**Kick-off: mobile plastic recycling demonstrator**

The outreach teams of waste authorities and science centres want a wheeled exhibit that shreds bottle caps, melts the plastic and moulds a small souvenir while visitors watch. We will build five a year.

**What it must do**
- Take HDPE caps by the handful, about 30 mm across with 1.5 mm walls.
- Show every step to the visitors.
- Give a souvenir of 7 g at most, within five minutes of starting the moulding on a hot machine. It may contain earlier visitors' caps. One filling of shredded plastic must last for 50.
- Let the attendant set the heat up to 255 °C. If the outlet freezes, the melt path must hold 200 bar.

**Where it must fit**
- At most 1,500 mm long, 1,500 mm high without the extraction hose, and 200 kg. It goes through doorways 800 mm clear.
- Indoor floors, out of level by up to 5 mm under the machine.
- One 230 V, 16 A socket, with a rated draw of 1,900 W. There is no compressed air or water.
- The halls have a hanging extraction hose, 125 mm nominal.
- Each host hangs its own banner on the front, at least 1,000 x 400 mm.

**Safety**
- Visitors lean on things: allow 300 N down on the bench's edge, or sideways at the top of any enclosure.
- Openings to ISO 13857 and interlocks to ISO 14119. Ventilation openings to live parts must meet IP4X.
- An emergency stop within reach of each place where the attendant works.

The host's technician must be able to clean and adjust it with hand tools.

We have our own milling, turning, welding and assembly. Nearby firms do castings, sheet metal, gear cutting, grinding, hardening, plastics moulding, printing, coating and circuit boards, and the usual catalogue houses deliver within days.

**Design reasoning**

**1. What a cap asks of the cutters**
A tooth 4.3 mm wide and 10.4 mm deep shears about 25 mm of a 1.5 mm wall. At 25 MPa that is 0.94 kN; a 6.5 mm tooth needs 0.65 kN. One tooth at work on each of three 80 mm rotors needs (0.94 + 0.65 + 0.65) kN x 40 mm = 90 N m. A 0.75 kW gearmotor at 58 rpm gives 110 N m, and 165 N m at peak. Two full bites on every rotor would stall it, so the attendant's switch also has a sprung reverse.

**2. Three small rotors, not one**
A single rotor over a sieve would be 267 mm lower, but it must carry oversize pieces round again. Height isn't short, so three rotors stand one above the other. The top one's cutters have 7 coarse teeth each, those of the other two 13 fine ones. Visitors can follow the caps down. A sieve with 5 mm holes closes the bottom.

**3. One drive for the tower**
Three gearmotors of this size would add 35 kg and break the mass limit. One drives the middle shaft, and two 08B chains drive the others.
- The 133.35 mm shaft centres suit exactly 46 links, with no slack. I use 48 links and an idler on a clamped slide. A sprung idler would give way in reverse.
- Peak chain pull is 165 N m / 50.7 mm = 3.3 kN. On the 20 mm journal, 48 mm from the chain at the bearing's middle, this gives 203 MPa in bending, so the shafts are 42CrMo4.
- In a jam at the end cutter of the bottom rotor, the bearing beside it sees 4.1 kN from the chain and 3.2 kN from the cut. An FL204 unit bears about 6.6 kN at rest, so their 7.3 kN overloads it. The inverter's limit must come down to 165 x 6.6 / 7.3 = 149 N m; at the rated torque it sees 4.9 kN.
- Hardened O1 cutters and fixed combs stand between 19 mm steel plates, with 0.5 mm between the teeth and the comb edges.

**4. Getting flakes to the melter in plain sight**
Dropping them straight into the hopper fails: it is 155 mm long at the top, and the tower's plates are 95 mm apart. It would also hide the flakes. A belt with eight clear buckets lifts them 340 mm x sin 35° = 195 mm. About 15 g on the belt needs under 0.01 N m; the small gearmotor is rated at 0.05 N m, which leaves the rest for friction.

**5. Melting with a screw**
A ram would need some 9 cm³ of loose flakes per shot, a 35 mm stroke in an 18 mm bore, and a reversing linear drive. A screw feeds itself.
- It is 17.8 mm across with 16 turns, and its root grows from 11 to 15 mm to squeeze the melt.
- Melt drag is about 0.06 MPa x 16,300 mm² x 9 mm = 9 N m. I double that for flights and solid flakes; the 0.2 kW gearmotor gives 29 N m. At its 44 N m peak the 11 mm root sees 168 MPa.
- At 200 bar the thrust is 20 MPa x 254 mm² = 5.1 kN. A thrust bearing takes it, and a load cell reads it as melt pressure.
- Two 8 mm dowels carry the barrel's pull into the aluminium bed, at 51 MPa in shear. The bed sees about 75 MPa at its bolt holes, and the barrel 62 MPa behind the nozzle's thread.

**6. A mould closed by hand**
There is no compressed air, and the force is small. Packing at 35 bar on a 25 mm token pushes with 1.7 kN. The two side latches hold 3.2 kN, and the screw loses its torque at 45 bar. A third latch holds the top. The cavity is 2.2 cm³ and the shot about 3 cm³ with its sprue.

**7. A barrel that grows**
From its fixing to the nozzle's tip the barrel is 392 mm long, and grows 392 x 12e-6 x 230 = 1.1 mm. The mould station therefore slides up to 2 mm on its feet. Two springs hold it on the nozzle with 274 N; packing pressure on the 9 mm nozzle face pushes back with 223 N at most. A polyimide washer between them keeps the tip molten.

**8. Hands away from teeth and heat**
- Clear panes in slotted aluminium profile enclose shredder, conveyor and screw. The mould stands outside, where the attendant works.
- The chute's lid stays locked until 5 s after the shredder is switched off. A second, coded switch sees the lid itself.
- A stainless hood covers the 255 °C nozzle heater. Its slots are 4 mm wide and at least 15 mm from anything hot. Its top may reach about 60 °C, and a warning sign doesn't stop a burn, so a second slotted skin stands 4 mm off it.
- A steel fork under the guard's roof keeps it off the upper chain when someone leans there.

**9. Bench, supply and cables**
The cabinet is welded steel tube on levelling castors. Its top rails are 60 mm high, so that the panel screws find steel below the deck's 41 mm edge. With 700 N of machinery and 300 N of visitor at mid-length, a rail sees 1,000 N x 1,104 mm / 4 / 4,970 mm³ = 56 MPa.
Two steel bars, 30 x 15 mm, are welded under the frame as outriggers and reach 88 mm out at the back, each with a levelling foot. With half the machine on each, a bar sees 898 N x 68 mm / 1,125 mm³ = 54 MPa. These feet are screwed down last, and up again before the machine is rolled.
Inverters run the two large gearmotors from the single-phase socket. Cables drop through rubber grommets in the deck and are tied to the top rails. Those to the control box's door hang in loops beside its hinges.

**Making five a year**
- No piece justifies tooling.
- Frame: sawn tube and bar, welded, with the holes for the machinery's rivet nuts drilled afterwards so that they lie true.
- Panels, deck, control box, hood: laser-cut sheet, folded where needed.
- Cutters, knives and spacers: laser-cut plate, ground on both faces, with cutters and knives hardened first. Their thickness sets the side gaps.
- Shafts, rods, screw, barrel: turned, then ground where they fit.
- Platens, blocks, bed: milled; the bed's locating faces in one set-up.
- Panes: routed polycarbonate. Buckets: printed PETG. Hopper funnel: sintered nylon.
- Bought: gearmotors, bearings, chains, couplings, latches, heaters, castors, switchgear.

**Assembly and service**
1. Weld the frame; fit castors, outrigger feet, floor, wired electrical panel, deck and the guard's bottom rails.
2. Fit bed, barrel, screw and lower gearmotor, then heaters, nozzle and hopper.
3. Shim the mould station in line with the nozzle.
4. Bolt down the motor stand and set the upper gearmotor on it.
5. Stack rotors and combs on the left plate, close the tower, fit the chains, slide it into the coupling, and shim the gearmotor in line with it.
6. Slide in the conveyor, then the sieve from behind.
7. Raise the rest of the guard; fit panes, chute, hood, control box, cladding and banner.

For cleaning, the rear pane comes off, two bars unbolt from outside the tower, and the sieve comes out at the back. Chains are reset with two M10 screws each.

**Check against the brief**
- Caps by the handful: to be tested; heavy feeding will stall it until the attendant reverses it, so the chute still needs a gate that lets in a few caps at a time.
- Every step visible: met for cutting, lifting and feeding; missed for melting and filling, which happen inside metal. Ask the buyer whether a cutaway barrel and mould on show beside it will do.
- Souvenir 7 g: met, about 2 g.
- Five minutes: to be tested. Metering takes 5 s, packing 10 s, and cooling 6 mm of HDPE about 50 s.
- 50 per filling: met, 200 g / 2.8 g = 71.
- 255 °C: met, as the barrel loses about 15 W/m²K x 0.034 m² x 235 K = 120 W of the heaters' 530 W; a separate cut-out trips at 275 °C.
- 200 bar: met from screw to nozzle; nearest its limit is the load cell, with 5.1 kN of a safe 7.5 kN. The nozzle's seat should lift by about 62 bar and relieve the mould.
- 230 V, 1,900 W: motors 950 W / 0.75 = 1,270 W, heaters 530 W, controls up to 100 W. To be tested, since there is nothing to spare; if it draws more, the shredder must run slower.
- Size: met when closed up. Length 1,359 mm over stop button and controllers, height 1,328 mm, width 733 mm over the outriggers and the front castors turned out. Hinged at the chute's front edge, the lid would rise to 1,544 mm as it opens; it hinges on a fixed brow 50 mm deep and stays at 1,492 mm, or 1,498 mm with the feet right down. That leaves an opening of 115 x 134 mm for the caps. Missed in use: the control box's door swings out past the length limit. Ask the buyer whether the door may pass the limit while open.
- 200 kg: met on estimate. The budget is 160 kg, but the pieces add up to about 183 kg, only 17 kg under the limit; weigh the first, and thin the tower's plates if it is over.
- 5 mm floors: met with 1 mm to spare, since the feet reach 6 mm below the wheels.
- Extraction hose: met; it is tied above the hood.
- Banner: met, 1,184 x 511 mm.
- 300 N: met on the bench, at 56 MPa where S235 yields at 235 MPa, and against tipping on estimate. At the chute's top, 1,323 mm up, it makes 397 N m. Without outriggers the weight would hold only about 178 kg x 9.81 x 0.22 m = 384 N m against the rear castors' feet, and the machine could tip backward. The outriggers' feet move the tipping line back by 122 mm: 183 kg x 9.81 x 0.34 m = 610 N m, 1.5 times the push. Whether the guard's M5 corner joints and the chute's M4 screws bear it isn't shown; both need a sum before release.
- Openings and interlocks: openings met. The guard's 8 mm air slots lie 140 mm or more from moving parts; ISO 13857 asks 40 mm, children included. The interlocks stay open until the rotors' run-down is timed against the lid's 5 s and the circuit's performance level is calculated.
- IP4X: met, mesh with 0.5 mm openings against a 1 mm test wire.
- Stops: met at chute and mould, about 540 mm from the lid and 320 mm from the mould, with a second one below the mould. At the control box only the main switch would be within reach, so a third emergency stop sits 65 mm beside it.
- Hand tools: met for sieve and chains. To draw the screw, the hood, mould station and nozzle come off, and the lower gearmotor comes out through the front pane's opening; the screw then leaves to the left.

Weak spots still open: there is no shear pin, so only the inverter's current limit guards the shredder's train. The motor's inertia in a sudden jam must be worked out, and may call for a slipping coupling. Chain slack needs checking by hand. The mould has no cooling and gains up to 2 K a shot (1.5 kJ into 0.8 kg of aluminium), so a long queue will slow it; its steady temperature will decide whether it needs fins. Still to be measured: how warm the hood's outer skin gets, and whether the fumes still reach the hose; if either fails, the skin must change.

The buyer's answers to the two questions, and the sums and tests still open above, hold up its release. The model that follows has neither the cutaway barrel and mould nor a door that stays within the limit.

design.py (build123d, millimetres) builds the pieces and their assembly, and ends with product, the parts list, where each made piece names the folder of its shop programs. Its other words: bodies: what moves as one, the first standing still; joins: how the copies of a body hold; joints: a tree, each at 0 in the pose drawn; stops: copies that meet at the end of a range; couples: gears, screws, belts and cables; followers: pushed along until they touch; springs: their two ends; cables: drawn only; order: each copy with the way it comes from, and how far; show: about six seconds of the product at work; yearly: how many are made in a year; spec: the ratings, loads, sizes and flows of such a product; drives: what moves each axis; tools: tool points with their payload. Part 1 of 8:

FILE: design.py
"""Mobile plastic recycling demonstrator: three-stage shredder, bucket conveyor, screw extruder and hand mould on a wheeled cabinet."""
from functools import cache
from math import acos, asin, atan2, cos, degrees, hypot, pi, radians, sin, sqrt, tan

from build123d import *


LEFT, RIGHT, FRONT, BACK, DOWN, UP = (-1, 0, 0), (1, 0, 0), (0, -1, 0), (0, 1, 0), (0, 0, -1), (0, 0, 1)
LOW, HIGH = (Align.CENTER, Align.CENTER, Align.MIN), (Align.CENTER, Align.CENTER, Align.MAX)
BOTH = (-1, 1)
EDGE, LEAD_IN = 0.3, 0.5  # chamfers on turned rings and at the mouths of seats

# ---- Threads: ISO metric coarse
PITCH = {2.5: 0.45, 3: 0.5, 4: 0.7, 5: 0.8, 6: 1.0, 8: 1.25, 10: 1.5, 16: 2.0}
CORE = {2.5: 2.05, 3: 2.5, 4: 3.3, 5: 4.2, 6: 5.0, 8: 6.8, 10: 8.5, 16: 14.0}
CLEAR = {2.5: 2.9, 3: 3.4, 4: 4.5, 5: 5.5, 6: 6.6, 8: 9, 10: 11}
WASHERS = {5: (10, 5.3, 1), 6: (12, 6.4, 1.6), 10: (20, 10.5, 2), 16: (30, 17, 3)}  # ISO 7089: outside, bore, thickness
SHEET_PILOT, SETTING_HOLE = 3.3, 8  # for tapping screws 4.2, and for the M6 screws of feet that are set in line
RIVET_HOLE, RIVET_ROOM = 9, 15  # rivet nut M6, and the deck's hole round its head
GROMMET_HOLE, SMALL_GROMMET_HOLE, GROMMET_BORES = 25, 14, {25: 19, 14: 10}
TIE_RING, WIDE_TIE_RING, TIE_REACH = 9, 18, 16  # the bundles in the cable ties, and how far they stand off their wall

# ---- Cabinet
DECK_L, DECK_W, DECK_Z, DECK_EDGE, DECK_T = 1200, 640, 640, 41, 1.52
FRAME_L, FRAME_W = 1184, 624
TUBE, TOP_TUBE, TUBE_WALL, STOUT_WALL, TUBE_R = 40, 60, 1.5, 2.5, 3
CASTOR_H, CASTOR_PLATE, CASTOR_PLATE_T, CASTOR_HOLES = 76, 73, 4.5, 58  # levelling castor, size 60
CASTOR_SWIVEL, CASTOR_X, CASTOR_Y = (45, 0), 550, 270
CASTOR_WHEEL, CASTOR_TRAIL, CASTOR_FOOT, CASTOR_FOOT_AT = (50, 24), 38, 46, -12
CASTOR_LEVEL = (-6, 3.5)  # travel of the levelling foot
PAD, PAD_T = 80, 7.94
OUTRIGGER, OUTRIGGER_X, OUTRIGGER_Y, OUTRIGGER_THREAD = (30, 15), 360, 380, 10  # two bars under the frame; their feet keep a push from tipping the machine backward
OUTRIGGER_FOOT = (40, 5, 12, 92)  # plate and its thickness, top of the hexagon, top of the stud
FRAME_Z, FRAME_TOP = CASTOR_H + PAD_T, DECK_Z - DECK_T
LEG_X, LEG_Y = (FRAME_L - TUBE) / 2, (FRAME_W - TUBE) / 2
RAIL_L, CROSS_L = FRAME_L - 2 * TUBE, FRAME_W - 2 * TUBE
TOP_RAIL_Z, BOTTOM_RAIL_Z = FRAME_TOP - TOP_TUBE / 2, FRAME_Z + TUBE / 2
PANEL_T, SIDE_T, CLOTH_T, HEM_W = 1.21, 1.9, 0.5, 18
PANEL_Z = (84, 598.5)
BANNER_Z = (87, 598)
STUD_X, STUD_PITCH, STUD_Z = 582, 294, (99, 345, 589)  # the banner's screws
STUDS = [(s * STUD_X, z) for s in BOTH for z in STUD_Z] + [(k * STUD_PITCH, STUD_Z[2]) for k in (-1, 0, 1)]
SIDE_SCREW_Y = (-200, 0, 200)
SIDE_STUD_Z = 160  # the side panels' black screws in the legs
FLOOR_SCREW_X = (-460, -60, 60, 460)
FLOOR_Z = FRAME_Z + TUBE + PANEL_T
VENT_L, VENT_W, VENT_PITCH, VENTS, VENT_Y, VENT_Z = 80, 5, 14, 8, 210, (199, 499)  # air goes in low on the left and out high on the right
FILTER, FILTER_T, FILTER_OPENING, FILTER_BOLTS, MESH_T = 120, 3, 115, 105, 0.4  # a 120 mm fan filter behind each vent keeps a 1 mm wire from the terminals (IP4X)
SIDE_STOP_AT = (165, 548)  # the second emergency stop, on the left panel just round the corner from the shot switch
SWITCH_STOP_AT = (-235, 364)  # the third one, on the right panel beside the main switch

# ---- Guard: slotted profile 25 x 25, slot 6
PROFILE, SLOT, LIP, SLOT_ROOM, SLOT_WALL, SLOT_DEPTH, SLOT_FLOOR = 25, 6, 2, 12, 4.5, 8, 5.6
GUARD_L, GUARD_H, CAP_T = 911, 542, 2
GUARD_X = (DECK_L - GUARD_L) / 2
LONG_RAIL, SHORT_RAIL, OPENING_H = GUARD_L - 2 * PROFILE, DECK_W - 2 * PROFILE, GUARD_H - 2 * PROFILE
POST_X = (GUARD_X - (GUARD_L - PROFILE) / 2, GUARD_X + (GUARD_L - PROFILE) / 2)
POST_Y = (DECK_W - PROFILE) / 2
GUARD_Z = tuple(DECK_Z + z for z in (PROFILE / 2, GUARD_H / 2, GUARD_H - PROFILE / 2))  # bottom, middle and top rails
HALF_H = (OPENING_H - PROFILE) / 2  # the two openings of the left end
KEY_HOLE, END_THREAD = 4.5, 17
PANE_T, PANE_GAP, PANE_HOLE = 4, 1, 5
AIR_SLOT, AIR_PITCH, AIR_SLOTS, AIR_AT = (160, 8), 20, 8, -140  # the guard's warm air goes in and out by these
CLIP, CLIP_DEPTH, CLIP_X, CLIP_Y = 18, 16, 152, 100
REST_L, REST_W, REST_T, REST_FORK, REST_EAR, REST_NOTCH, REST_SCREW_AT = 106, 144, 4.76, (50, 64), 8, (92, 15), 53  # the roof lies on this fork on both sides of the upper chain
BRACKET, BRACKET_T, BRACKET_W, BRACKET_X = 25, 3, 25, (0, 460)
BRACKET_HOLE = PROFILE / 2
SHIELD_X, SHIELD_Y, SHIELD_Z, SHIELD_L, SHIELD_H, SHIELD_T, SHIELD_R = -450, -307, 649, 270, 215, 5, 15
TONGUE_H, TONGUE_IN = 170, 6  # the shield's tongue stands in the slot of the guard's post
CLAMP_D, CLAMP_H, CLAMP_JAW, CLAMP_SCREWS, CLAMP_SCREW_Z = 30, 26, 8, 14, 16
SWITCH_X, SWITCH_Z, SWITCH, BINDER_X = -378, 835, (21, 50, 13), -398
BUTTON_BOX, BUTTON_BOX_T, BUTTON_BOX_SEAM, BUTTON_BOX_Y = (140, 68, 53), 2.5, 36, 20  # on the left middle rail, in reach of mould and chute
BUTTON_PITCH, BUTTON_HOLE, BUTTON_BOX_SCREW = 42, 22.3, 55
DUCT_X, DUCT_Y, DUCT_TOP, DUCT_KNEE, DUCT_D, DUCT_RIB, DUCT_BEND_R, DUCT_BEND = -403, -150, 1621, 975, 136, 17, 300, 20

# ---- Shredder tower; its pieces are drawn with X to the back, Y up and Z along the shafts
TOWER_X, TOWER_Y, TOWER_TOP, TOWER_DEPTH, PLATE_T = -22, 125, 1160, 190, 19.05
CHAIN_PITCH, CHAIN_LINKS, TEETH = 12.7, 48, 25  # roller chain 08B-1
SPARE_LINKS = 2  # an idler inside each loop takes these up on the slack strand
STAGE_PITCH = (CHAIN_LINKS - SPARE_LINKS - TEETH) / 2 * CHAIN_PITCH
DRIVE_Z = 980
STAGE_Z = (DRIVE_Z + STAGE_PITCH, DRIVE_Z, DRIVE_Z - STAGE_PITCH)
BLADE_T, SPACER_T, BLADES, BLADE_PLATE, SPACER_PLATE = 4.3, 4.7, 11, 4.76, 6.35
STACK_PITCH = BLADE_T + SPACER_T
ROTOR_L = BLADES * BLADE_T + (BLADES - 1) * SPACER_T
CHAMBER = BLADES * SPACER_T + (BLADES - 1) * BLADE_T
TOWER_HALF = CHAMBER / 2 + PLATE_T
ROTOR_D, SPACER_D, CUT_GAP = 80, 40, 0.5
COARSE, FINE = (7, 11), (13, 7)  # teeth and their depth
HEXAGON, HEX_PLAY, JOURNAL, SLIDE_FIT, SHAFT_CHAMFER = 24, 0.2, 20, 0.02, 1
HEX_CORNERS = 27  # the bar's corners are turned off to clear the round corners of the cutters' and spacers' bores
SLEEVE_D, SLEEVE_CHAMFER, SHAFT_HOLE = 34, 0.5, 35
UNIT_BOLTS, UNIT_W, UNIT_L, UNIT_FLANGE, UNIT_HUB, UNIT_RING, UNIT_RING_Z, UNIT_H = 90, 60, 113, 12, 25.5, 28.2, 2.3, 33.3  # UCFL204
UNIT_TURN = (45, 90, 90)
UNIT_SEAT, UNIT_RECESS = 40, (50.8, 3)  # a ring in the plate's bore and the housing's machined recess centres each rotor on its knives
RING_SPIGOT = 18  # it ends short of the plate's inner face, also in a plate that is rolled 0.6 under
ROTOR_SHIM = (28, JOURNAL, 1)  # DIN 988; shims set each rotor midway between its knives
BARE_END, KEYED_END, COUPLING_END = 129, 136.5, 177  # shaft ends from the tower's middle
KEY, KEY_L, KEY_DEPTH, SPROCKET_KEY_AT, COUPLING_KEY_AT = 6, 32, 3.5, 118, 157  # DIN 6885 A, two opposite each other in every hub
CHAIN_AT = (-124.5, 132.5)
SPROCKET_D, SPROCKET_T, SPROCKET_HUB, SPROCKET_L, ROLLER = 106.7, 7.2, 70, 28, 8.51
IDLER_TEETH, IDLER_D, IDLER_HUB, IDLER_RING, IDLER_THREAD = 15, 65.5, (40, 12), (24, 16.2, 18.3), 16  # stock 08B-1 idler on a sealed ball bearing, for an M16 bolt
IDLER_OUT, IDLER_TRAVEL = 64.5, (2, 16)  # from the line of the shafts with a new chain; it slides in to close the chain, and out as that wears
SLIDE_L, SLIDE_W, SLIDE_T, SLIDE_SLOT, IDLER_POST_D, IDLER_POST_AT = 125, 32, 16, 10.5, 24, 18  # two M10 screws clamp the idler's slide on two posts
KNIFE_BACK, KNIFE_TOP, KNIFE_BOTTOM, KNIFE_BOLT = 75, 45, -30, (62, 18)
KNIFE_ARC, FINGER_ARC, KNIFE_HOLE, KNIFE_SEAT = (22, -38), (14, -25), 12.15, 12  # ground rods in reamed seats carry the combs
KNIFE_ROD_L, KNIFE_ROD_PLAIN, KNIFE_THREAD, KNIFE_RELIEF, KNIFE_LEAD_IN = 166, 128, 10, (7.7, 3.15), 1.2
NIP_BAR_D, NIP_BAR_AT, NIP_SPIGOT, NIP_PLAY = 16, (-37.5, 31.5), 12, (0.05, 0.4)  # in reverse, a bar 1 off the teeth stops lumps before the window
GROOVE_DEPTH, GROOVE_PLAY = 3, 0.3
WALL_T, WALL_GROOVE, BACK_WALL_AT, BACK_WALL_END = 1.9, 2.4, 77, STAGE_Z[2] - 34
WINDOW_GROOVE, WINDOW_AT, WINDOW_END = 4.6, -48.5, STAGE_Z[2] - 10
LINING_W = CHAMBER + 2 * (GROOVE_DEPTH - GROOVE_PLAY)
SIEVE_R, SIEVE_HOLE, SIEVE_PITCH, SIEVE_ROW_PITCH, SIEVE_ROWS, SIEVE_COLUMNS = 42, 5, 7, 6, 12, 7
SIEVE_GAP, SIEVE_FLAT, SIEVE_LIP = 0.2, 2, 10  # its lips shut the chamber under window and knives, and lie on two bars that unbolt from outside
TIE_D, TIE_CHAMFER, TIE_THREAD, TIE_AT, TIE_BELOW, TIE_ABOVE = 10, 0.5, 18, -82, 57.5, 47
CROSS_BAR, CROSS_BAR_AT = 12, (-57.5, 38)
EYE_AT, EYE_Z, EYE_RING, EYE_WIRE, EYE_RISE = 84, 1148, 11, 3, 19
TOWER_FOOT, TOWER_FOOT_T, TOWER_FOOT_HOLE, FOOT_BOLT_AT, FOOT_SCREW_AT = 35, 4, 21, 50, 73
HAND_HOLES = ((44, 736, 68, 120), (-44, 720, 68, 88))  # middle, width and height
PLATE_ARCH = (0, DECK_Z, 72, 32)  # each plate stands on two pads, under its foot's bolts

# ---- Chute
CHUTE_W, CHUTE_TOP, CHUTE_T, LID_T = 127, 1323, 6, 4
CHUTE_H = CHUTE_TOP - LID_T - TOWER_TOP - CHUTE_T
CHUTE_SCREW_AT, CHUTE_SCREW_Y = 53, (5, 60)  # behind the baffle, where a key reaches them
CHUTE_PIN_H, CHUTE_PIN = 118, 2.5
MOUTH = (WINDOW_AT + WINDOW_GROOVE / 2, BACK_WALL_AT - WALL_GROOVE / 2)
BAFFLE_L, BAFFLE_LEAN = 88, 26
LID_HINGE_X, LID_HINGE = 33, (24, 16, 2.5)  # length, leaf, thickness
LID_BROW = 50  # the lid hinges on this fixed brow, so that it stays below 1500 as it opens
LID_LOCK, LID_LOCK_GAP, LID_LOCK_SCREWS, LID_LOCK_CABLE = (30, 30, 100), 6, (45, 85), 10  # the lid's switch on the chute's back; it locks the lid until the rotors stand
LID_TAB, LID_TONGUE, TONGUE_FOOT, TONGUE_RIVET, TONGUE_SLOT = (44, 26), (16, 2, 24), (36, 14, 3), 13, (18, 8, 24)
LID_RIVET, LID_RIVET_HOLE = 3, 3.1  # tongue and magnet are riveted on, so that no tool undoes them (ISO 14119)
LID_SENSOR, LID_SENSOR_GAP, LID_SENSOR_SCREWS = (25, 13, 25), 10, (7, 17)  # a second switch sees the lid itself
MAGNET_TAB, MAGNET, MAGNET_FOOT, MAGNET_RIVET = (32, 16), (12, 11, 8), (28, 11, 3), 9.5
LID_BOLT, LID_BOLT_AT, LID_BOLT_TRAVEL = (5, 10), 12, 9

# ---- Bucket conveyor; drawn with X down the slope from the head pulley and Z along the shafts
HEAD_Y, HEAD_Z = -120, 892
CONVEYOR_L, SLOPE = 340, 35
PULLEY_D, PULLEY_L, PULLEY_RIM, BELT_W, BELT_T, BELT_PLAY = 32, 62, 34, 58, 1, 0.2
CHEEK_GAP, CHEEK_T, CHEEK_HEAD_R, CHEEK_TAIL_R = 65, 6, 24, 50
PULLEY_JOURNAL, PULLEY_SHOULDER, PULLEY_SEAT, SEAT_DEPTH, SEAT_LIP = 10.01, 12.5, 18.95, 5, 17  # bearing 6800 is pressed on and in
SUPPORT_AT, SUPPORT_D, SUPPORT_BORE, CHEEK_TIE_AT, CHEEK_TIE_THREAD = (205, 300), 16, 10.2, 75, 12
BUCKETS, BUCKET_W, BUCKET_L, BUCKET_H, BUCKET_WALL, BUCKET_FOOT, FIRST_BUCKET = 8, 45, 30, 20, 2, 6, 377
BOOT_R, BOOT_T, BOOT_ARC, BOOT_LEG = 44, 2, (-90, 90), 45  # it clears the buckets by more than a flake
SKIRT_T, SKIRT_BEVEL, SKIRT_GAP, SKIRT_START = 8, 6, 0.3, (60, 28)  # skirts cover the belt's edges and lead the flakes into the buckets
TT_T, TT_W, TT_SHAFT, TT_FLAT, TT_OUT, TT_HOLES = 18.8, 22.5, 5.4, 3.7, 9, (20.5, 8.75)  # TT gear motor
TANG_SLOT = (7, 3.68)

# ---- Upper drive
STAND_X, STAND_L, STAND_W, STAND_Z, STAND_FOOT_T, STAND_FOOT_W, STAND_SCREW = 370, 408, 190, 838, 4.76, 70, (56, 30)
STAND_LEG = STAND_Z - TUBE - DECK_Z - STAND_FOOT_T
ANCHOR_T, ANCHOR_TOP, ANCHOR_EYE_Z, ANCHOR_EYE_Y = 25, 1062, 1048, 11
ANCHOR_X = STAND_X + (STAND_L - ANCHOR_T) / 2
GEAR_X, GEAR_L, GEAR_SEAM, GEAR_TOP_R, GEAR_R, GEAR_DROP = 234, 130, 51, 68, 86, 36
MOTOR_FINS, MOTOR_END, MOTOR_SHAFT, MOTOR_FOOT_T, MOTOR_FOOT_L = 268, 311, 28, 18, 176
MOTOR_BOLT_AT, MOTOR_BOLT_Y = (22, 150), 75
RAIL_SLEEVE, RAIL_SLEEVE_HOLE, POST_SLEEVE, POST_SLEEVE_HOLE, SLEEVE_PROUD = (16, 9), 16.27, (10, 7), 10.2, 1  # tubes that keep bolts from crushing the stand
MOTOR_SHIM = (20, 8.4, 2)  # peeled until the gearmotor is in line with the middle rotor
BIG_COUPLING = dict(x=163, hub=68, flange=76, length=27, rim=8, gap=24, jaw_bore=36)
STAY_WIRE, HOOK_WIRE, HOOK_R, HOOK_L, HOOK_TIP, LINK_PLAY = 1.5, 2.25, 7, 40, 2, 0.1  # radii of rope and hook wire, and the hook's bend
ROPE_END, ROPE_CLIP_AT, BUCKLE_BODY = 232, (80, 122, 152, 194), (305, 427)  # along the stay from the tower's eye

# ---- Extruder; blocks are drawn about the screw's axis with the product's x, turned pieces with Z as that x
AXIS_Y, AXIS_Z = -160, 702
AXIS_H = AXIS_Z - DECK_Z
BED_X, BED_W, BED_H, BED_GROOVE, FIT, SADDLE_FIT = (-73, 262), 50, 30, 3, 0.1, 0.04
FEED_X, FEED_L, FEED_W, FEED_TOP_W, FEED_STEP, FEED_TOP = -16, 86, 62, 48, -5, 17
FEED_END = FEED_X + FEED_L / 2
THROAT_L, THROAT_W, FEED_SCREW_X, FEED_SCREW_H, HOPPER_SCREW = 50, 16, (-53, 2), 19, (25, 10.5)
DOWEL, DOWEL_X, DOWEL_ROOM, FEED_BOLT_X = (8, 20), (-38, -13), (11, 14.5), 15  # dowels take the barrel's pull, and two screws from below its tilt
BLOCK_X, BLOCK_W, BLOCK_TOP, BLOCK_SCREW_Y = (101, 135), 66, 60, 14
THRUST_D, THRUST_H, THRUST_ROOM, THRUST_DEPTH, RADIAL_SEAT, RADIAL_H, BLOCK_BORE = 28, 9, 29, 19, 27.98, 7, 21  # bearings 51102 and 6902
CELL_BORE, CELL_H, CELL_LEAD_HOLE = 17, 6, 4.5  # a load cell behind the thrust bearing reads the melt's pressure
NIPPLE_X = 124
BARREL_X, BARREL_D, BARREL_BORE, BARREL_NECK = (-323, 78), 28, 18, (62, 24)
CIRCLIP_GROOVE, CIRCLIP_W = 26.6, 1.6  # DIN 471 28 x 1.5
DOG, DOG_SLOT = (8, 12, 5.5, 4), (5.7, 10, 2.5)  # set screw ISO 4028 and its slot, which keep the barrel from turning and from sliding back
NOZZLE_THREAD, NOZZLE_PITCH, NOZZLE_IN, NOZZLE_TAPPED, NOZZLE_BORE, NOZZLE_FLATS = 20, 1.5, 24, 26, 4.5, (24, 11)
NOZZLE_TIP = 9  # its flat face seals on the seat washer, also 0.5 off centre
YOKE_D, YOKE_END_R, YOKE_T, YOKE_CLIP_X = 46, 7, 4.76, BARREL_X[0] + 2.2  # two sprung screws in a yoke on the barrel pull the mould station onto the nozzle
PULL_RODS, PULL_ROD_L, PULL_POCKET = ((-28, 28), (28, -28)), 60, (11.5, 25)
PULL_SPRING = dict(wire=1.8, outer=11, active_coils=3.5, free_length=19, fitted_length=15.5)  # 137 N each: the seat is tight at 35 bar and lifts by 62
SCREW_D, SCREW_LEAD, FLIGHT, SCREW_ROOT, FLIGHTS_X, SCREW_TIP = 17.8, 18, 3, (15, 11), (-276, 12), -290
SEAL_X, SEAL_GROOVES, SEAL_GROOVE, SCREW_END = (20, 76), (56, 61, 66), (2, 1), 205
SHANK_D, SPINDLE_D = 17, 15
TIP_D, SPINDLE_CHAMFER = 5, 0.8
COLLAR_D, COLLAR_T = 24, 4
CELL_X = BLOCK_X[0] + THRUST_DEPTH - CELL_H
SHOULDER_X = CELL_X - THRUST_H - COLLAR_T
LOCK_D, LOCK_L, LOCK_NOSE = 46, 21, (19, 6)
SMALL_KEY, SMALL_KEY_L, SMALL_KEY_DEPTH, SMALL_KEY_X = 5, 28, 3, 189.5  # DIN 6885 A
SMALL_COUPLING = dict(x=215.5, hub=46, flange=55, length=25, rim=8, gap=21, jaw_bore=26)
MOUNT_T, MOUNT_W, MOUNT_TOP, MOUNT_SCREW_Y, SADDLE_PLAY = 9.53, 120, -10, 13, 0.5
FLANGE, FLANGE_T, FLANGE_BOLTS, SPIGOT, DRIVE_SHAFT_D = 116, 7, 92, 50, 18
DRIVE_GEAR_L, DRIVE_BODY_D, DRIVE_BODY_END, DRIVE_END = 75, 100, 195, 230
DRIVE_X = BED_X[1] + MOUNT_T
MOTOR_PAD, MOTOR_PAD_AT = (25, 130, AXIS_H - FLANGE / 2), 208  # a clear strip under the gearmotor's cowl
HEATER_D, HEATER_L, HEATER_X, NOZZLE_HEATER_L, NOZZLE_HEATER_X = 33, 36, (-291, -226, -156), 19, -340.5
PROBE_X = (-327.5, -204.5, -177.5)  # nozzle, front and rear zone; each thermocouple lies against a heater of its own zone
HEAT_PLATE_W, HEAT_PLATE_TOP, HEAT_PLATE_T, HEAT_PLATE_GAP, HEAT_PLATE_SCREW, LEAD_HOLE_AT = 100, 50, 1.52, 3, 35, (-23, -26)  # it keeps the pane off the hot barrel
HOOD_W, HOOD_TOP, HOOD_T, HOOD_PLAY, HOOD_GAP = 104, 52, 1.52, 1, 6  # a hood between guard and fixed platen keeps fingers off the nozzle and its heater
HOOD_FLANGE, HOOD_SCREW_Y, HOOD_LIP, HOOD_STILE = (20, 80), 65, 12, 16
HOOD_SLOT, HOOD_SLOT_PITCH, HOOD_SLOTS = (28, 4), 8, 11  # heat and fumes rise through these to the duct; too narrow for a finger (ISO 13857)
HOOD_PANE_L, HOOD_PANE_SCREW, HOOD_NOTCH = 39, (11, 38), (20, 5)  # the hood's front is a clear pane, notched for the mould sensor's cable
HOOD_SKIN_GAP, HOOD_SKIN_SCREW, HOOD_SPACER = 4, ((-38, -8), 45.7), 5.5  # a second skin keeps hands off the hood's warm top; a finger doesn't fit between them
HOPPER_H, HOPPER_FOOT, HOPPER_LEAN, HOPPER_FLARE, HOPPER_WALL_T, HOPPER_SIDE_T, HOPPER_FLANGE = 89, 83, 23, 22, 3, 1.52, 18
HOPPER_TAB, HOPPER_FOLD = 13, (7, 82)
FUNNEL_H, FUNNEL_RIM, FUNNEL_R, FUNNEL_PLAY, FUNNEL_PILOT = 36, 1.2, 4, 0.3, (2.2, 10.5)  # it leads from the hopper's walls into the throat

# ---- Mould station; drawn with X to the back, Y up and Z as the product's x
PLATEN_W, PLATEN_TOP, FIXED_X, REAR_X = 110, 54, (-383, -355), (-510, -480)
MOULD_T, MOULD_H, STROKE = 26, 104, 60
MOULD_X = FIXED_X[0] - STROKE - MOULD_T
ROD_D, ROD_PLAY, ROD_CHAMFER, RODS = 8, 0.04, 0.5, ((-42, -38), (42, -38), (42, 38))
BUSH_D, BUSH_L, BUSH_PRESS, BUSH_SINK, BUSH_ROOM = 15, 45, 0.02, 1, (16, 18)  # long ball bushes, and their room in the rear platen
TOKEN_D, TOKEN_T, TOKEN_BEVEL, AIR_VENT, AIR_VENT_ANGLE = 25, 6, 30, (8, 0.03), 60  # the two side latches hold this cavity shut to 65 bar
SPRUE_FLANGE, SPRUE_FLANGE_T, SPRUE_BODY, SPRUE_SEAT, SPRUE_THROAT, SPRUE_MOUTH, SPRUE_SCREW_R, SPRUE_SINK = 62, 10, 40, 10, 6.5, 8, 26, (8, 4.5)
SEAT_WASHER, SEAT_PROUD, SEAT_CONE = (14, 6, 3), 0.5, (34, 16)  # the nozzle touches only a polyimide washer and has air round its cone, so that its tip stays molten
STATION_TRAVEL, STATION_SHIM, MOULD_TUBE = 2, (22, 6.4, 1), 25  # the station slides as barrel and nozzle grow by 1.1; shims on two bearers set its height
FOOT_GUIDE, FOOT_GUIDE_RIM, FOOT_GUIDE_PLAY = 12, (18, 2), (0.2, 0.4)  # flanged bushes guide the feet's slots and hold them down
EJECTOR_D, EJECTOR_PLAY, EJECTOR_HEAD, EJECT, EJECT_SPARE = 6, 0.03, (12, 2), 6, 0.5  # its tail strikes the rear platen when the mould is pulled right back
PULLER = (2, 2.5, 1)  # lip, slot and undercut of the hook at its tip, which draws token and sprue from the fixed half
SPRING = dict(wire=0.7, outer=9.5, active_coils=3, free_length=13.5, fitted_length=11)
RETAINER, RETAINER_SCREW, COUNTERSINK_3 = (36, 16, 3.04), 12, 6.8
KNOCK = MOULD_X - REAR_X[1] - RETAINER[2]
SENSOR, SENSOR_AT, SENSOR_HOLE, SENSOR_SINK = (8, 30), (-42, 25), 8.1, 0.5  # it lets the screw run only with the mould shut
NOTCH_W, NOTCH_DEPTH, CATCH_SCREW = 33, 10, (21, 10)
PLATEN_FOOT, PLATEN_FOOT_T, PLATEN_FOOT_HOLE, PLATEN_SCREW_Y, PLATEN_DECK_Y = 30, 3, 18, 18, 38
LATCH_HOLES, LATCH_BASE_T, LATCH_PIVOT, LATCH_TRUNNION, LATCH_REACH, LATCH_SWING = (7, 14.5), 1.5, (6, 11), (-8, 10), 28, 70
LATCH_OPEN, BAIL_LIFT = (0, 0, 25), (0, 0, 35)
BAIL_W, BAIL_WIRE = 17, 1.5

# ---- Control box and electrical panel
BOX_Y, BOX_Z, BOX_W, BOX_H, BOX_DEPTH, BOX_T, DOOR_DEPTH, DOOR_LAP, DOOR_GAP = 5, 364, 240, 320, 95, 1.52, 32, 6, 1
BOX_X = FRAME_L / 2 + SIDE_T
DOOR_FACE, DOOR_STEP = BOX_DEPTH - DOOR_LAP + DOOR_DEPTH, BOX_T + DOOR_GAP
BOX_SCREWS = [(u * 95, v * 135) for u in BOTH for v in BOTH]
BOX_RAIL_AT, BOX_RAIL_L, DIN_SCREW_IN = (-32, -70), 130, 8  # breaker and fuses are behind the door, where a hand resets them
LOOMS, FUSE_GROMMET, EARTH_AT = ((60, -65), (60, 0), (60, 65)), 68, (55, -120)
BOX_GROMMETS = [*LOOMS, *((BOX_RAIL_AT[0], BOX_RAIL_AT[1] + s * FUSE_GROMMET) for s in BOTH)]
BOX_RAIL_SCREWS = [(BOX_RAIL_AT[0] + s * (BOX_RAIL_L / 2 - DIN_SCREW_IN), BOX_RAIL_AT[1]) for s in BOTH]
BREATHER_AT, BREATHER_HOLE = (-100, 76), 16  # the plug in the box's bottom
GLAND_AT, GLAND_HOLE, MAIN_AT, MAIN_HOLE, MAIN_BOLTS = (200, 170), 16.2, (-170, 364), 10, 36  # on the right panel
LOOM_AT, LOOM_TIE_AT, DOOR_TIE_AT, LOOM_LOOP = BOX_W / 2 - BOX_T - TIE_REACH, 43, (84, 15), 32  # the door's cables hang in loops beside the hinges
DOOR_HINGE_AT, DOOR_HINGE, HINGE_PIN_H, CATCH_AT, FITTING_SCREW = 110, (40, 22, 4), 6.5, 135, (14, 11)
CATCH_PIN, CATCH_REACH, CATCH_SWING, FITTING_T = (-6, 6), 22, 60, 1.5
HASP_AT, HASP_L, HASP_H, HASP_EYE = 88, 64, 16, 7  # the eyes for a padlock
CONTROLLERS, CONTROLLER_CUT = [(u, v) for v in (105, 40) for u in (-35, 35)], 45.3  # 48 x 48 controllers
DOOR_EARTH_AT = (70, -135)
BOARD_PANEL_X, BOARD_PANEL_TOP, BOARD_PANEL_T, BOARD_PANEL_FOOT, EAR = (30, 530), 565, 1.52, 28, 30
DIN_X, DIN_Z, DIN_L = 380, (470, 195), 280  # top-hat rails 35 x 7.5
INVERTERS, INVERTER = ((90, 460), (180, 460)), (68, 128, 120)
RELAYS, RELAY_HOLES = ((310, 290), (380, 290), (450, 290)), 47.6
BOARD_AT, BOARD_L, BOARD_W, BOARD_T, BOARD_HOLES, STANDOFF = (130, 270), 110, 70, 1.6, (100, 60), 10
EARTH_BAR_AT, EARTH_BAR, EARTH_WAY, EARTH_WAYS = (470, 355), (90, 9, 9), 10, 6  # length, width and height; pitch and number of its terminals
PANEL_EARTH, DECK_EARTH, BED_EARTH_X = (500, 290), (130, 240), 160
BOARD_TERMINALS = {**{name: (24 * (k % 3 - 1), 27 * (1 if k > 2 else -1)) for k, name in enumerate(("5 V", "conveyor", "RS-485", "start", "hot", "safe"))},
                   "mould": (-47, 10), "full": (47, 10), "shredder": (47, -10)}
MODULES = {"Lid relay": (0, 275, 22.5, 96, 105), "Contactor": (0, 317, 45, 78, 80), "Safety relay": (0, 352, 22.5, 96, 105), "Supply 24 V": (0, 385, 40, 90, 95),
           "Supply 5 V": (0, 418, 22.5, 90, 95), "Terminal block": (0, 466, 70, 56, 45), "Pressure limiter": (0, 252, 22.5, 90, 95), "Heater terminals": (1, 380, 70, 56, 45),
           "Heater fuses": (2, -70, 35, 80, 62), "Breaker": (2, BOX_RAIL_AT[0], 36, 84, 68), "Control fuses": (2, 6, 35, 80, 62)}  # rail (the third is in the box), place, width, height and depth

# ---- What stands on the deck
CROSS_RAIL_X = (-LEG_X, POST_X[0], LEG_X)
MOULD_BEARER_X = (CROSS_RAIL_X[0] + TUBE / 2, CROSS_RAIL_X[1] - TUBE / 2)  # mould station and bed stand on one weldment
BRACKET_Y = DECK_W / 2 - PROFILE - BRACKET_HOLE
TOWER_FEET = [(TOWER_X + s * (TOWER_HALF + TOWER_FOOT_HOLE), TOWER_Y + v * FOOT_SCREW_AT) for s in BOTH for v in BOTH]
STAND_FEET = [(STAND_X + s * (STAND_L / 2 - STAND_SCREW[0]), TOWER_Y + v * STAND_SCREW[1]) for s in BOTH for v in BOTH]
PLATEN_FEET = [(x, AXIS_Y + v * PLATEN_DECK_Y) for x in (REAR_X[0] - PLATEN_FOOT_HOLE, FIXED_X[1] + PLATEN_FOOT_HOLE) for v in BOTH]
BEARER_X = sorted({x for x, _ in TOWER_FEET + STAND_FEET})  # they carry the shredder's torque between tower and stand through the frame
BED_SCREW_X = BEARER_X[1:3]
BEARER_NUTS = TOWER_FEET + STAND_FEET + [(x, AXIS_Y) for x in BED_SCREW_X]
BRACKET_FEET = [(x, s * BRACKET_Y) for s in BOTH for x in BRACKET_X]
DECK_SCREW = (-BRACKET_X[1], BRACKET_Y)
GROMMET_Y = CROSS_L / 2 - TIE_REACH
DECK_GROMMETS = {"heaters": (-73, -GROMMET_Y), "shredder": (440, GROMMET_Y), "screw": (370, GROMMET_Y), "tower": (21, GROMMET_Y), "switch": (-338, -GROMMET_Y),
                 "buttons": (-338, GROMMET_Y), "load cell": (170, GROMMET_Y)}


# ======================================================================== Features
def at(point, up=UP, across=None):
    """A place whose Z points along up and whose X points along across."""
    across = across or (BACK if abs(Vector(up).X) > 0.9 else RIGHT)
    return Plane(origin=point, x_dir=across, z_dir=up).location


def polar(radius, angle):
    return radius * cos(radians(angle)), radius * sin(radians(angle))


def block(x, y, z, mode=Mode.ADD):
    """A box between the limits x, y and z."""
    with Locations(tuple(sum(v) / 2 for v in (x, y, z))):
        Box(*(abs(v[1] - v[0]) for v in (x, y, z)), mode=mode)


def boss(place, d, height, mode=Mode.ADD):
    with Locations(place):
        Cylinder(d / 2, height, align=LOW, mode=mode)


def drill(places, d, depth):
    with Locations(*places):
        Cylinder(d / 2, depth, align=HIGH, mode=Mode.SUBTRACT)


def tap(places, d, depth):
    """Blind threads, drilled three pitches deeper."""
    drill(places, d, depth)
    drill(places, CORE[d], depth + 3 * PITCH[d])


def bored(places, d, depth):
    """A bore that something is pushed into."""
    drill(places, d, depth)
    with Locations(*places):
        Cone(d / 2, d / 2 + LEAD_IN, LEAD_IN, align=HIGH, mode=Mode.SUBTRACT)


def circles(spots, d):
    with Locations(*spots):
        Circle(d / 2, mode=Mode.SUBTRACT)


def turned(points, mode=Mode.ADD):
    """Revolves the half section (radius, z) about Z."""
    with BuildSketch(Plane.XZ) as half:
        with BuildLine():
            Polyline(*points, close=True)
        make_face()
    revolve(half.sketch, Axis.Z, mode=mode)


def socket(place, across_flats, depth):
    with BuildSketch(Plane(place)) as hexagon:
        RegularPolygon(across_flats / 2, 6, major_radius=False)
    extrude(hexagon.sketch, -depth, mode=Mode.SUBTRACT)


def keyway(z, radius, width, length, depth, side=1):
    """A closed keyway on the +X (1) or the -X (-1) side of a shaft."""
    with BuildSketch(Plane((side * (radius - depth), 0, z), UP, (side, 0, 0))) as slot:
        SlotOverall(length, width)
    extrude(slot.sketch, depth, mode=Mode.SUBTRACT)


def tangent_outline(a, ra, b, rb):
    """Two circles and the tangents that join them."""
    way, spread = degrees(atan2(b[1] - a[1], b[0] - a[0])), degrees(acos((ra - rb) / hypot(b[0] - a[0], b[1] - a[1])))
    on = lambda centre, r, angle: Vector(centre) + Vector(polar(r, way + angle))
    with BuildSketch() as outline:
        with BuildLine():
            ThreePointArc(on(a, ra, spread), on(a, ra, 180), on(a, ra, -spread))
            Line(on(a, ra, -spread), on(b, rb, -spread))
            ThreePointArc(on(b, rb, -spread), on(b, rb, 0), on(b, rb, spread))
            Line(on(b, rb, spread), on(a, ra, spread))
        make_face()
    return outline.sketch


def sector(inner, outer, start, end):
    with BuildSketch() as ring:
        with BuildLine():
            ThreePointArc(*(polar(outer, a) for a in (start, (start + end) / 2, end)))
            Line(polar(outer, end), polar(inner, end))
            ThreePointArc(*(polar(inner, a) for a in (end, (start + end) / 2, start)))
            Line(polar(inner, start), polar(outer, start))
        make_face()
    return ring.sketch


def after_bend(a, b, up, angle, radius):
    """The inside face of the flange that is bent from the edge a-b toward up: Y runs out along the flange."""
    a, b, up = Vector(a), Vector(b), Vector(up)
    along, (c, s) = (b - a).normalized(), polar(1, angle)
    out = along.cross(up)
    return Plane((a + b) / 2 + out * radius * s + up * radius * (1 - c), -along, up * c - out * s)


def fold(a, b, up, angle, radius, t, length=0, wider=0):
    """Adds a bend on the edge a-b of a sheet's inside face, and a flange of that length."""
    edge, flange = Vector(b) - Vector(a), after_bend(a, b, up, angle, radius)
    section = Plane(Vector(b) + Vector(up) * radius, edge.cross(Vector(up)), -edge)
    extrude(section.location * sector(radius, radius + t, -90, angle - 90), edge.length, dir=section.z_dir)
    if length:
        with Locations(flange):
            Box(edge.length + 2 * wider, length, t, align=(Align.CENTER, Align.MIN, Align.MAX))
    return flange


def tray(length, width, depth, t):
    """A sheet on z = 0 with four sides folded up at a radius of one thickness; the long sides close the corners."""
    x, y = length / 2 - 2 * t, width / 2 - 2 * t
    block((-x, x), (-y, y), (0, t))
    corners = [(-x, -y, t), (x, -y, t), (x, y, t), (-x, y, t)]
    for k in range(4):
        fold(corners[k], corners[(k + 1) % 4], UP, 90, t, t, depth - 2 * t, t - 0.25 if k % 2 else 2 * t)


def tube(w, h, z0, z1, wall=TUBE_WALL):
    with BuildSketch(Plane.XY.offset(z0)) as section:
        RectangleRounded(w, h, TUBE_R)
        RectangleRounded(w - 2 * wall, h - 2 * wall, TUBE_R - wall, mode=Mode.SUBTRACT)
    extrude(section.sketch, z1 - z0)


def angle_bar(leg, t, length):
    """Stock angle: the upright leg lies on x = 0, the flat one on y = 0."""
    block((0, leg), (0, t), (-length / 2, length / 2))
    block((0, t), (0, leg), (-length / 2, length / 2))


def bush(outside, bore, length, edge=EDGE):
    with BuildPart() as ring:
        Cylinder(outside / 2, length, align=LOW)
        Cylinder(bore / 2, length, align=LOW, mode=Mode.SUBTRACT)
        if edge:
            chamfer(ring.edges().filter_by(GeomType.CIRCLE), edge)
    return ring.part


def wire(points, bend, radius):
    """Round wire along the points, bent at that radius."""
    with BuildLine() as path:
        FilletPolyline(*points, radius=bend)
    with BuildSketch(Plane(path.wire() @ 0, z_dir=path.wire() % 0)) as section:
        Circle(radius)
    sweep(section.sketch, path.wire())


# ======================================================================== Cabinet
def make_leg():
    with BuildPart() as leg:
        tube(TUBE, TUBE, 0, FRAME_TOP - FRAME_Z)
        drill([at((STUD_X - LEG_X, TUBE / 2, z - FRAME_Z), BACK) for z in STUD_Z], SHEET_PILOT, TUBE)
        drill([at((TUBE / 2, 0, SIDE_STUD_Z - FRAME_Z), RIGHT)], SHEET_PILOT, TUBE_WALL)
    return leg.part


def make_top_rail():
    with BuildPart() as rail:  # +X is the side that faces into the cabinet
        tube(TUBE, TOP_TUBE, -RAIL_L / 2, RAIL_L / 2)
        drill([at((TUBE / 2, STUD_Z[2] - TOP_RAIL_Z, x), RIGHT) for x in (-STUD_PITCH, 0, STUD_PITCH, *FLOOR_SCREW_X)], SHEET_PILOT, TUBE)
        on_top = [(LEG_Y - BRACKET_Y, x) for x in (-BRACKET_X[1], *BRACKET_X)] + [(LEG_Y + SHIELD_Y, SHIELD_X)]
        drill([at((u, TOP_TUBE / 2, x), BACK) for u, x in on_top], SHEET_PILOT, TUBE_WALL)
    return rail.part


def make_bottom_rail():
    with BuildPart() as rail:
        tube(TUBE, TUBE, -RAIL_L / 2, RAIL_L / 2)
        drill([at((0, TUBE / 2, x), BACK) for x in FLOOR_SCREW_X], SHEET_PILOT, TUBE_WALL)
    return rail.part


def cross_rail(height, screw_h):
    with BuildPart() as rail:
        tube(TUBE, height, -CROSS_L / 2, CROSS_L / 2)
        drill([at((TUBE / 2, screw_h, y), RIGHT) for y in SIDE_SCREW_Y], SHEET_PILOT, TUBE)
    return rail.part


def make_top_cross_rail():
    return cross_rail(TOP_TUBE, STUD_Z[2] - TOP_RAIL_Z)


def make_bottom_cross_rail():
    return cross_rail(TUBE, 0)


def make_bearer():
    with BuildPart() as bearer:  # all four have the holes for tower, stand and bed
        tube(TUBE, TUBE, -CROSS_L / 2, CROSS_L / 2, STOUT_WALL)
        drill([at((0, TUBE / 2, y), BACK) for y in sorted({y for _, y in BEARER_NUTS})], RIVET_HOLE, STOUT_WALL)
    return bearer.part


def make_mould_bearer():
    with BuildPart() as bearer:  # Z is the product's x
        tube(MOULD_TUBE, MOULD_TUBE, *MOULD_BEARER_X, STOUT_WALL)
        drill([at((0, MOULD_TUBE / 2, x), BACK) for x, _ in PLATEN_FEET[::2]], RIVET_HOLE, STOUT_WALL)
    return bearer.part

def make_castor_pad():
    with BuildPart() as pad:
        with BuildSketch():
            RectangleRounded(PAD, PAD, TUBE_R)
            with GridLocations(CASTOR_HOLES, CASTOR_HOLES, 2, 2):
                Circle(6 / 2, mode=Mode.SUBTRACT)  # M6
        extrude(amount=PAD_T)
    return pad.part


def make_outrigger():
    with BuildPart() as bar:  # its top lies under both bottom rails
        w, t = OUTRIGGER
        block((-w / 2, w / 2), (-FRAME_W / 2, OUTRIGGER_Y + OUTRIGGER_FOOT[0] / 2), (-t, 0))
        fillet(bar.edges().filter_by(Axis.Z).group_by(Axis.Y)[-1], 10)
        drill([(0, OUTRIGGER_Y, 0)], OUTRIGGER_THREAD, t)  # M10
    return bar.part


def make_outrigger_foot():
    with BuildPart() as foot:
        (d, t, hexagon, top), stud = OUTRIGGER_FOOT, OUTRIGGER_THREAD / 2
        turned([(0, 0), (d / 2 - 1, 0), (d / 2, 1), (d / 2, t), (stud, t), (stud, top), (0, top)])
        prism(17, t, hexagon)
    return foot.part


def make_deck():
    with BuildPart() as deck:  # drawn face down, as it is folded
        tray(DECK_L, DECK_W, DECK_EDGE, DECK_T)
        screws = BRACKET_FEET + [DECK_SCREW, (SHIELD_X, SHIELD_Y), DECK_EARTH]
        for spots, d in ((BEARER_NUTS + PLATEN_FEET, RIVET_ROOM), (screws, CLEAR[4]), (DECK_GROMMETS.values(), GROMMET_HOLE)):
            drill([(x, -y, DECK_T) for x, y in spots], d, DECK_T)
    return deck.part


def cladding(width, heights, t, screws, margin=0):
    with BuildPart() as sheet:
        with BuildSketch():
            with Locations((0, sum(heights) / 2)):
                RectangleRounded(width, heights[1] - heights[0], 2)
                if margin:
                    RectangleRounded(width - 2 * margin, heights[1] - heights[0] - 2 * margin, 2, mode=Mode.SUBTRACT)
            circles(screws, CLEAR[4])
        extrude(amount=t)
    return sheet.part


def make_long_panel():
    return cladding(FRAME_L, PANEL_Z, PANEL_T, STUDS)


def make_banner():
    return cladding(FRAME_L, BANNER_Z, CLOTH_T, STUDS)


def make_banner_hem():
    return cladding(FRAME_L, BANNER_Z, CLOTH_T, STUDS, HEM_W)


SIDE_SCREWS = [(y, z) for y in SIDE_SCREW_Y for z in (BOTTOM_RAIL_Z, STUD_Z[2])]
SIDE_STUDS = [(s * LEG_Y, SIDE_STUD_Z) for s in BOTH]
MAIN_SCREWS = [(u * MAIN_BOLTS / 2, v * MAIN_BOLTS / 2) for u in BOTH for v in BOTH]
FILTER_HOLES = [(u * FILTER_BOLTS / 2, v * FILTER_BOLTS / 2) for u in BOTH for v in BOTH]


def side_panel(vent_z, for_box):
    with BuildPart() as panel:
        add(cladding(FRAME_W, PANEL_Z, SIDE_T, SIDE_SCREWS + SIDE_STUDS))
        with BuildSketch():
            with Locations((0, vent_z)):
                with GridLocations(2 * VENT_Y, VENT_PITCH, 2, VENTS):
                    SlotOverall(VENT_L, VENT_W)
        extrude(amount=SIDE_T, mode=Mode.SUBTRACT)
        drill([(s * VENT_Y + u, vent_z + v, SIDE_T) for s in BOTH for u, v in FILTER_HOLES], CLEAR[4], SIDE_T)
        if for_box:
            for spots, d in ((BOX_SCREWS + BOX_RAIL_SCREWS + [EARTH_AT], CLEAR[4]), (BOX_GROMMETS, GROMMET_HOLE)):
                drill([(BOX_Y + u, BOX_Z + v, SIDE_T) for u, v in spots], d, SIDE_T)
            for spots, d in (([(0, 0)], MAIN_HOLE), (MAIN_SCREWS, CLEAR[4])):
                drill([(MAIN_AT[0] + u, MAIN_AT[1] + v, SIDE_T) for u, v in spots], d, SIDE_T)
            drill([(*GLAND_AT, SIDE_T)], GLAND_HOLE, SIDE_T)
            drill([(*SWITCH_STOP_AT, SIDE_T)], BUTTON_HOLE, SIDE_T)
        else:
            drill([(*SIDE_STOP_AT, SIDE_T)], BUTTON_HOLE, SIDE_T)
    return panel.part


def make_left_panel():
    return side_panel(VENT_Z[0], False)


def make_right_panel():
    return side_panel(VENT_Z[1], True)


def make_floor():
    half = FRAME_W / 2 - 2
    return cladding(RAIL_L - 2, (-half, half), PANEL_T, [(x, s * LEG_Y) for x in FLOOR_SCREW_X for s in BOTH])


# ======================================================================== Guard
@cache
def profile_section():
    face, slot, room, floor = PROFILE / 2, SLOT / 2, SLOT_ROOM / 2, SLOT_FLOOR / 2
    half = [(face + 1, slot), (face - LIP, slot), (face - LIP, room), (face - SLOT_WALL, room), (face - SLOT_DEPTH, floor)]
    with BuildSketch() as section:
        RectangleRounded(PROFILE, PROFILE, 1.5)
        with PolarLocations(0, 4):
            Polygon(*half, *((x, -y) for x, y in reversed(half)), align=None, mode=Mode.SUBTRACT)
        Circle(CORE[5] / 2, mode=Mode.SUBTRACT)
    return section.sketch


KEY_HOLES = [at((PROFILE / 2, 0, z - DECK_Z), RIGHT) for z in GUARD_Z[::2]] + [at((0, PROFILE / 2, z - DECK_Z), BACK) for z in GUARD_Z]


def make_guard_post():
    with BuildPart() as post:
        extrude(profile_section(), GUARD_H - CAP_T)
        drill(KEY_HOLES, KEY_HOLE, PROFILE)  # the key reaches the rails' screws through these
    return post.part


def guard_rail(length):
    with BuildPart() as rail:
        extrude(profile_section(), length / 2, both=True)
        drill([at((0, 0, s * length / 2), (0, 0, s)) for s in BOTH], 5, END_THREAD)  # M5
    return rail.part


def make_long_rail():
    return guard_rail(LONG_RAIL)


def make_short_rail():
    return guard_rail(SHORT_RAIL)


def make_guard_bracket():
    with BuildPart() as bracket:
        angle_bar(BRACKET, BRACKET_T, BRACKET_W)
        drill([at((BRACKET_HOLE, BRACKET_T, 0), BACK), at((BRACKET_T, BRACKET_HOLE, 0), RIGHT)], CLEAR[4], BRACKET_T)
    return bracket.part


def clip_spots(w, h, between=0, sides=False):
    """Middle of each clip in an opening w x h, and the way from it to the rail that holds it."""
    x, y = (w - CLIP) / 2, (h - CLIP) / 2
    spots = [(u, s * y, (0, s, 0)) for s in BOTH for u in ((-x, -between, between, x) if between else (-x, x))]
    return spots + [(s * x, 0, (s, 0, 0)) for s in BOTH if sides]


OPENINGS = {"long": (LONG_RAIL, OPENING_H, CLIP_X, True), "end": (SHORT_RAIL, OPENING_H, CLIP_Y, True),
            "half": (SHORT_RAIL, HALF_H), "roof": (LONG_RAIL, SHORT_RAIL, CLIP_X)}


def pane(kind):
    w, h = OPENINGS[kind][:2]
    with BuildPart() as sheet:
        with BuildSketch():
            RectangleRounded(w - 2 * PANE_GAP, h - 2 * PANE_GAP, 2)
            circles([spot[:2] for spot in clip_spots(*OPENINGS[kind])], PANE_HOLE)
            if kind == "half":
                with Locations((AIR_AT, 0)):
                    with GridLocations(0, AIR_PITCH, 1, AIR_SLOTS):
                        SlotOverall(*AIR_SLOT, mode=Mode.SUBTRACT)
        extrude(amount=PANE_T)
    return sheet.part


def make_long_pane():
    return pane("long")


def make_end_pane():
    return pane("end")


def make_upper_pane():
    return pane("half")


def make_lower_pane():
    with BuildPart() as sheet:
        add(pane("half"))
        axis = AXIS_Z - DECK_Z - PROFILE - HALF_H / 2
        with BuildSketch():
            with Locations((-AXIS_Y, axis)):
                RectangleRounded(HEAT_PLATE_W + 4 * PANE_GAP, 2 * HEAT_PLATE_TOP + 4 * PANE_GAP, 6)  # the heat plate fills this notch
        extrude(amount=PANE_T, mode=Mode.SUBTRACT)
    return sheet.part


HEAT_PLATE_SCREWS = [(s * HEAT_PLATE_SCREW, PROFILE / 2 - AXIS_H) for s in BOTH]


def make_heat_plate():
    with BuildPart() as plate:  # drawn about the barrel's axis, with X to the back
        with BuildSketch():
            with Locations((0, HEAT_PLATE_TOP)):
                RectangleRounded(HEAT_PLATE_W, HEAT_PLATE_TOP + AXIS_H - 2, 4, align=(Align.CENTER, Align.MAX))
            circles([(0, 0)], BARREL_D + 2 * HEAT_PLATE_GAP)
            circles([LEAD_HOLE_AT], SMALL_GROMMET_HOLE)
            circles(HEAT_PLATE_SCREWS, CLEAR[4])
        extrude(amount=HEAT_PLATE_T)
    return plate.part


HOOD_X = POST_X[0] - PROFILE / 2
HOOD_L, HOOD_BOTTOM = HOOD_X - FIXED_X[1] - HOOD_PLAY, HOOD_GAP - AXIS_H
HOOD_SEATS = [at((-HOOD_T, s * HOOD_SCREW_Y, PROFILE / 2 - AXIS_H), LEFT) for s in BOTH]
HOOD_PANE_HOLES = [(-HOOD_PANE_SCREW[0], s * HOOD_PANE_SCREW[1]) for s in BOTH]
HOOD_SKIN_HOLES = [(x, s * HOOD_SKIN_SCREW[1]) for x in HOOD_SKIN_SCREW[0] for s in BOTH]
HOOD_STEP = PLATEN_FOOT - PLATEN_FOOT_T  # hood and pane step round the fixed platen's foot


def make_nozzle_hood():
    with BuildPart() as hood:  # drawn about the barrel's axis; x = 0 is the outer face of the guard's bottom rail
        t, half, (flange, high) = HOOD_T, HOOD_W / 2, HOOD_FLANGE
        length, upright = (-HOOD_L, -2 * t), (HOOD_BOTTOM + high, HOOD_BOTTOM)
        block(length, (2 * t - half, half - 2 * t), (HOOD_TOP - t, HOOD_TOP))
        for s in BOTH:
            fold(*((x, s * (half - 2 * t), HOOD_TOP - t) for x in length[::s]), DOWN, 90, t, t, HOOD_TOP - 2 * t - HOOD_BOTTOM)
            fold(*((-2 * t, s * half, z) for z in upright[::s]), (0, s, 0), 90, t, t, flange)
        block((-HOOD_L, -HOOD_STILE), (-half, 0), (HOOD_BOTTOM, HOOD_TOP - HOOD_LIP), Mode.SUBTRACT)  # the pane covers this
        block((-HOOD_L, PLATEN_FOOT_T - HOOD_L), (0, half), (HOOD_BOTTOM, HOOD_BOTTOM + HOOD_STEP), Mode.SUBTRACT)
        corners = hood.edges().filter_by(Axis.X).group_by(Axis.Y)
        fillet(corners[0] + corners[-1], 4)
        with BuildSketch(Plane.XY.offset(HOOD_TOP)):
            with Locations((sum(length) / 2, 0)):
                with GridLocations(0, HOOD_SLOT_PITCH, 1, HOOD_SLOTS):
                    SlotOverall(*HOOD_SLOT)
        extrude(amount=-t, mode=Mode.SUBTRACT)
        drill(HOOD_SEATS, CLEAR[4], t)
        drill([at((x, -half, z), FRONT) for x, z in HOOD_PANE_HOLES], 3, t)  # M3
        drill([(x, y, HOOD_TOP) for x, y in HOOD_SKIN_HOLES], 3, t)  # M3
    return hood.part


def make_hood_skin():
    with BuildPart() as skin:  # its slots lie over the hood's, so that the fumes rise straight through
        with BuildSketch():
            with Locations((-(HOOD_L + 2 * HOOD_T) / 2, 0)):
                RectangleRounded(HOOD_L - 2 * HOOD_T, HOOD_W, 2)
                with GridLocations(0, HOOD_SLOT_PITCH, 1, HOOD_SLOTS):
                    SlotOverall(*HOOD_SLOT, mode=Mode.SUBTRACT)
            circles(HOOD_SKIN_HOLES, CLEAR[3])
        extrude(amount=HOOD_T)
    return skin.part


def make_hood_spacer():
    return bush(HOOD_SPACER, CLEAR[3], HOOD_SKIN_GAP, 0)


def make_hood_pane():
    with BuildPart() as sheet:
        with BuildSketch():
            with Locations((-HOOD_L, HOOD_BOTTOM)):
                RectangleRounded(HOOD_PANE_L, HOOD_TOP - HOOD_BOTTOM, 2, align=(Align.MIN, Align.MIN))
                RectangleRounded(2 * PLATEN_FOOT_T, 2 * HOOD_STEP, 2, mode=Mode.SUBTRACT)
            with Locations((-HOOD_L, SENSOR_AT[1])):
                SlotOverall(2 * HOOD_NOTCH[0], HOOD_NOTCH[1], mode=Mode.SUBTRACT)
            circles(HOOD_PANE_HOLES, CLEAR[3])
        extrude(amount=PANE_T)
    return sheet.part
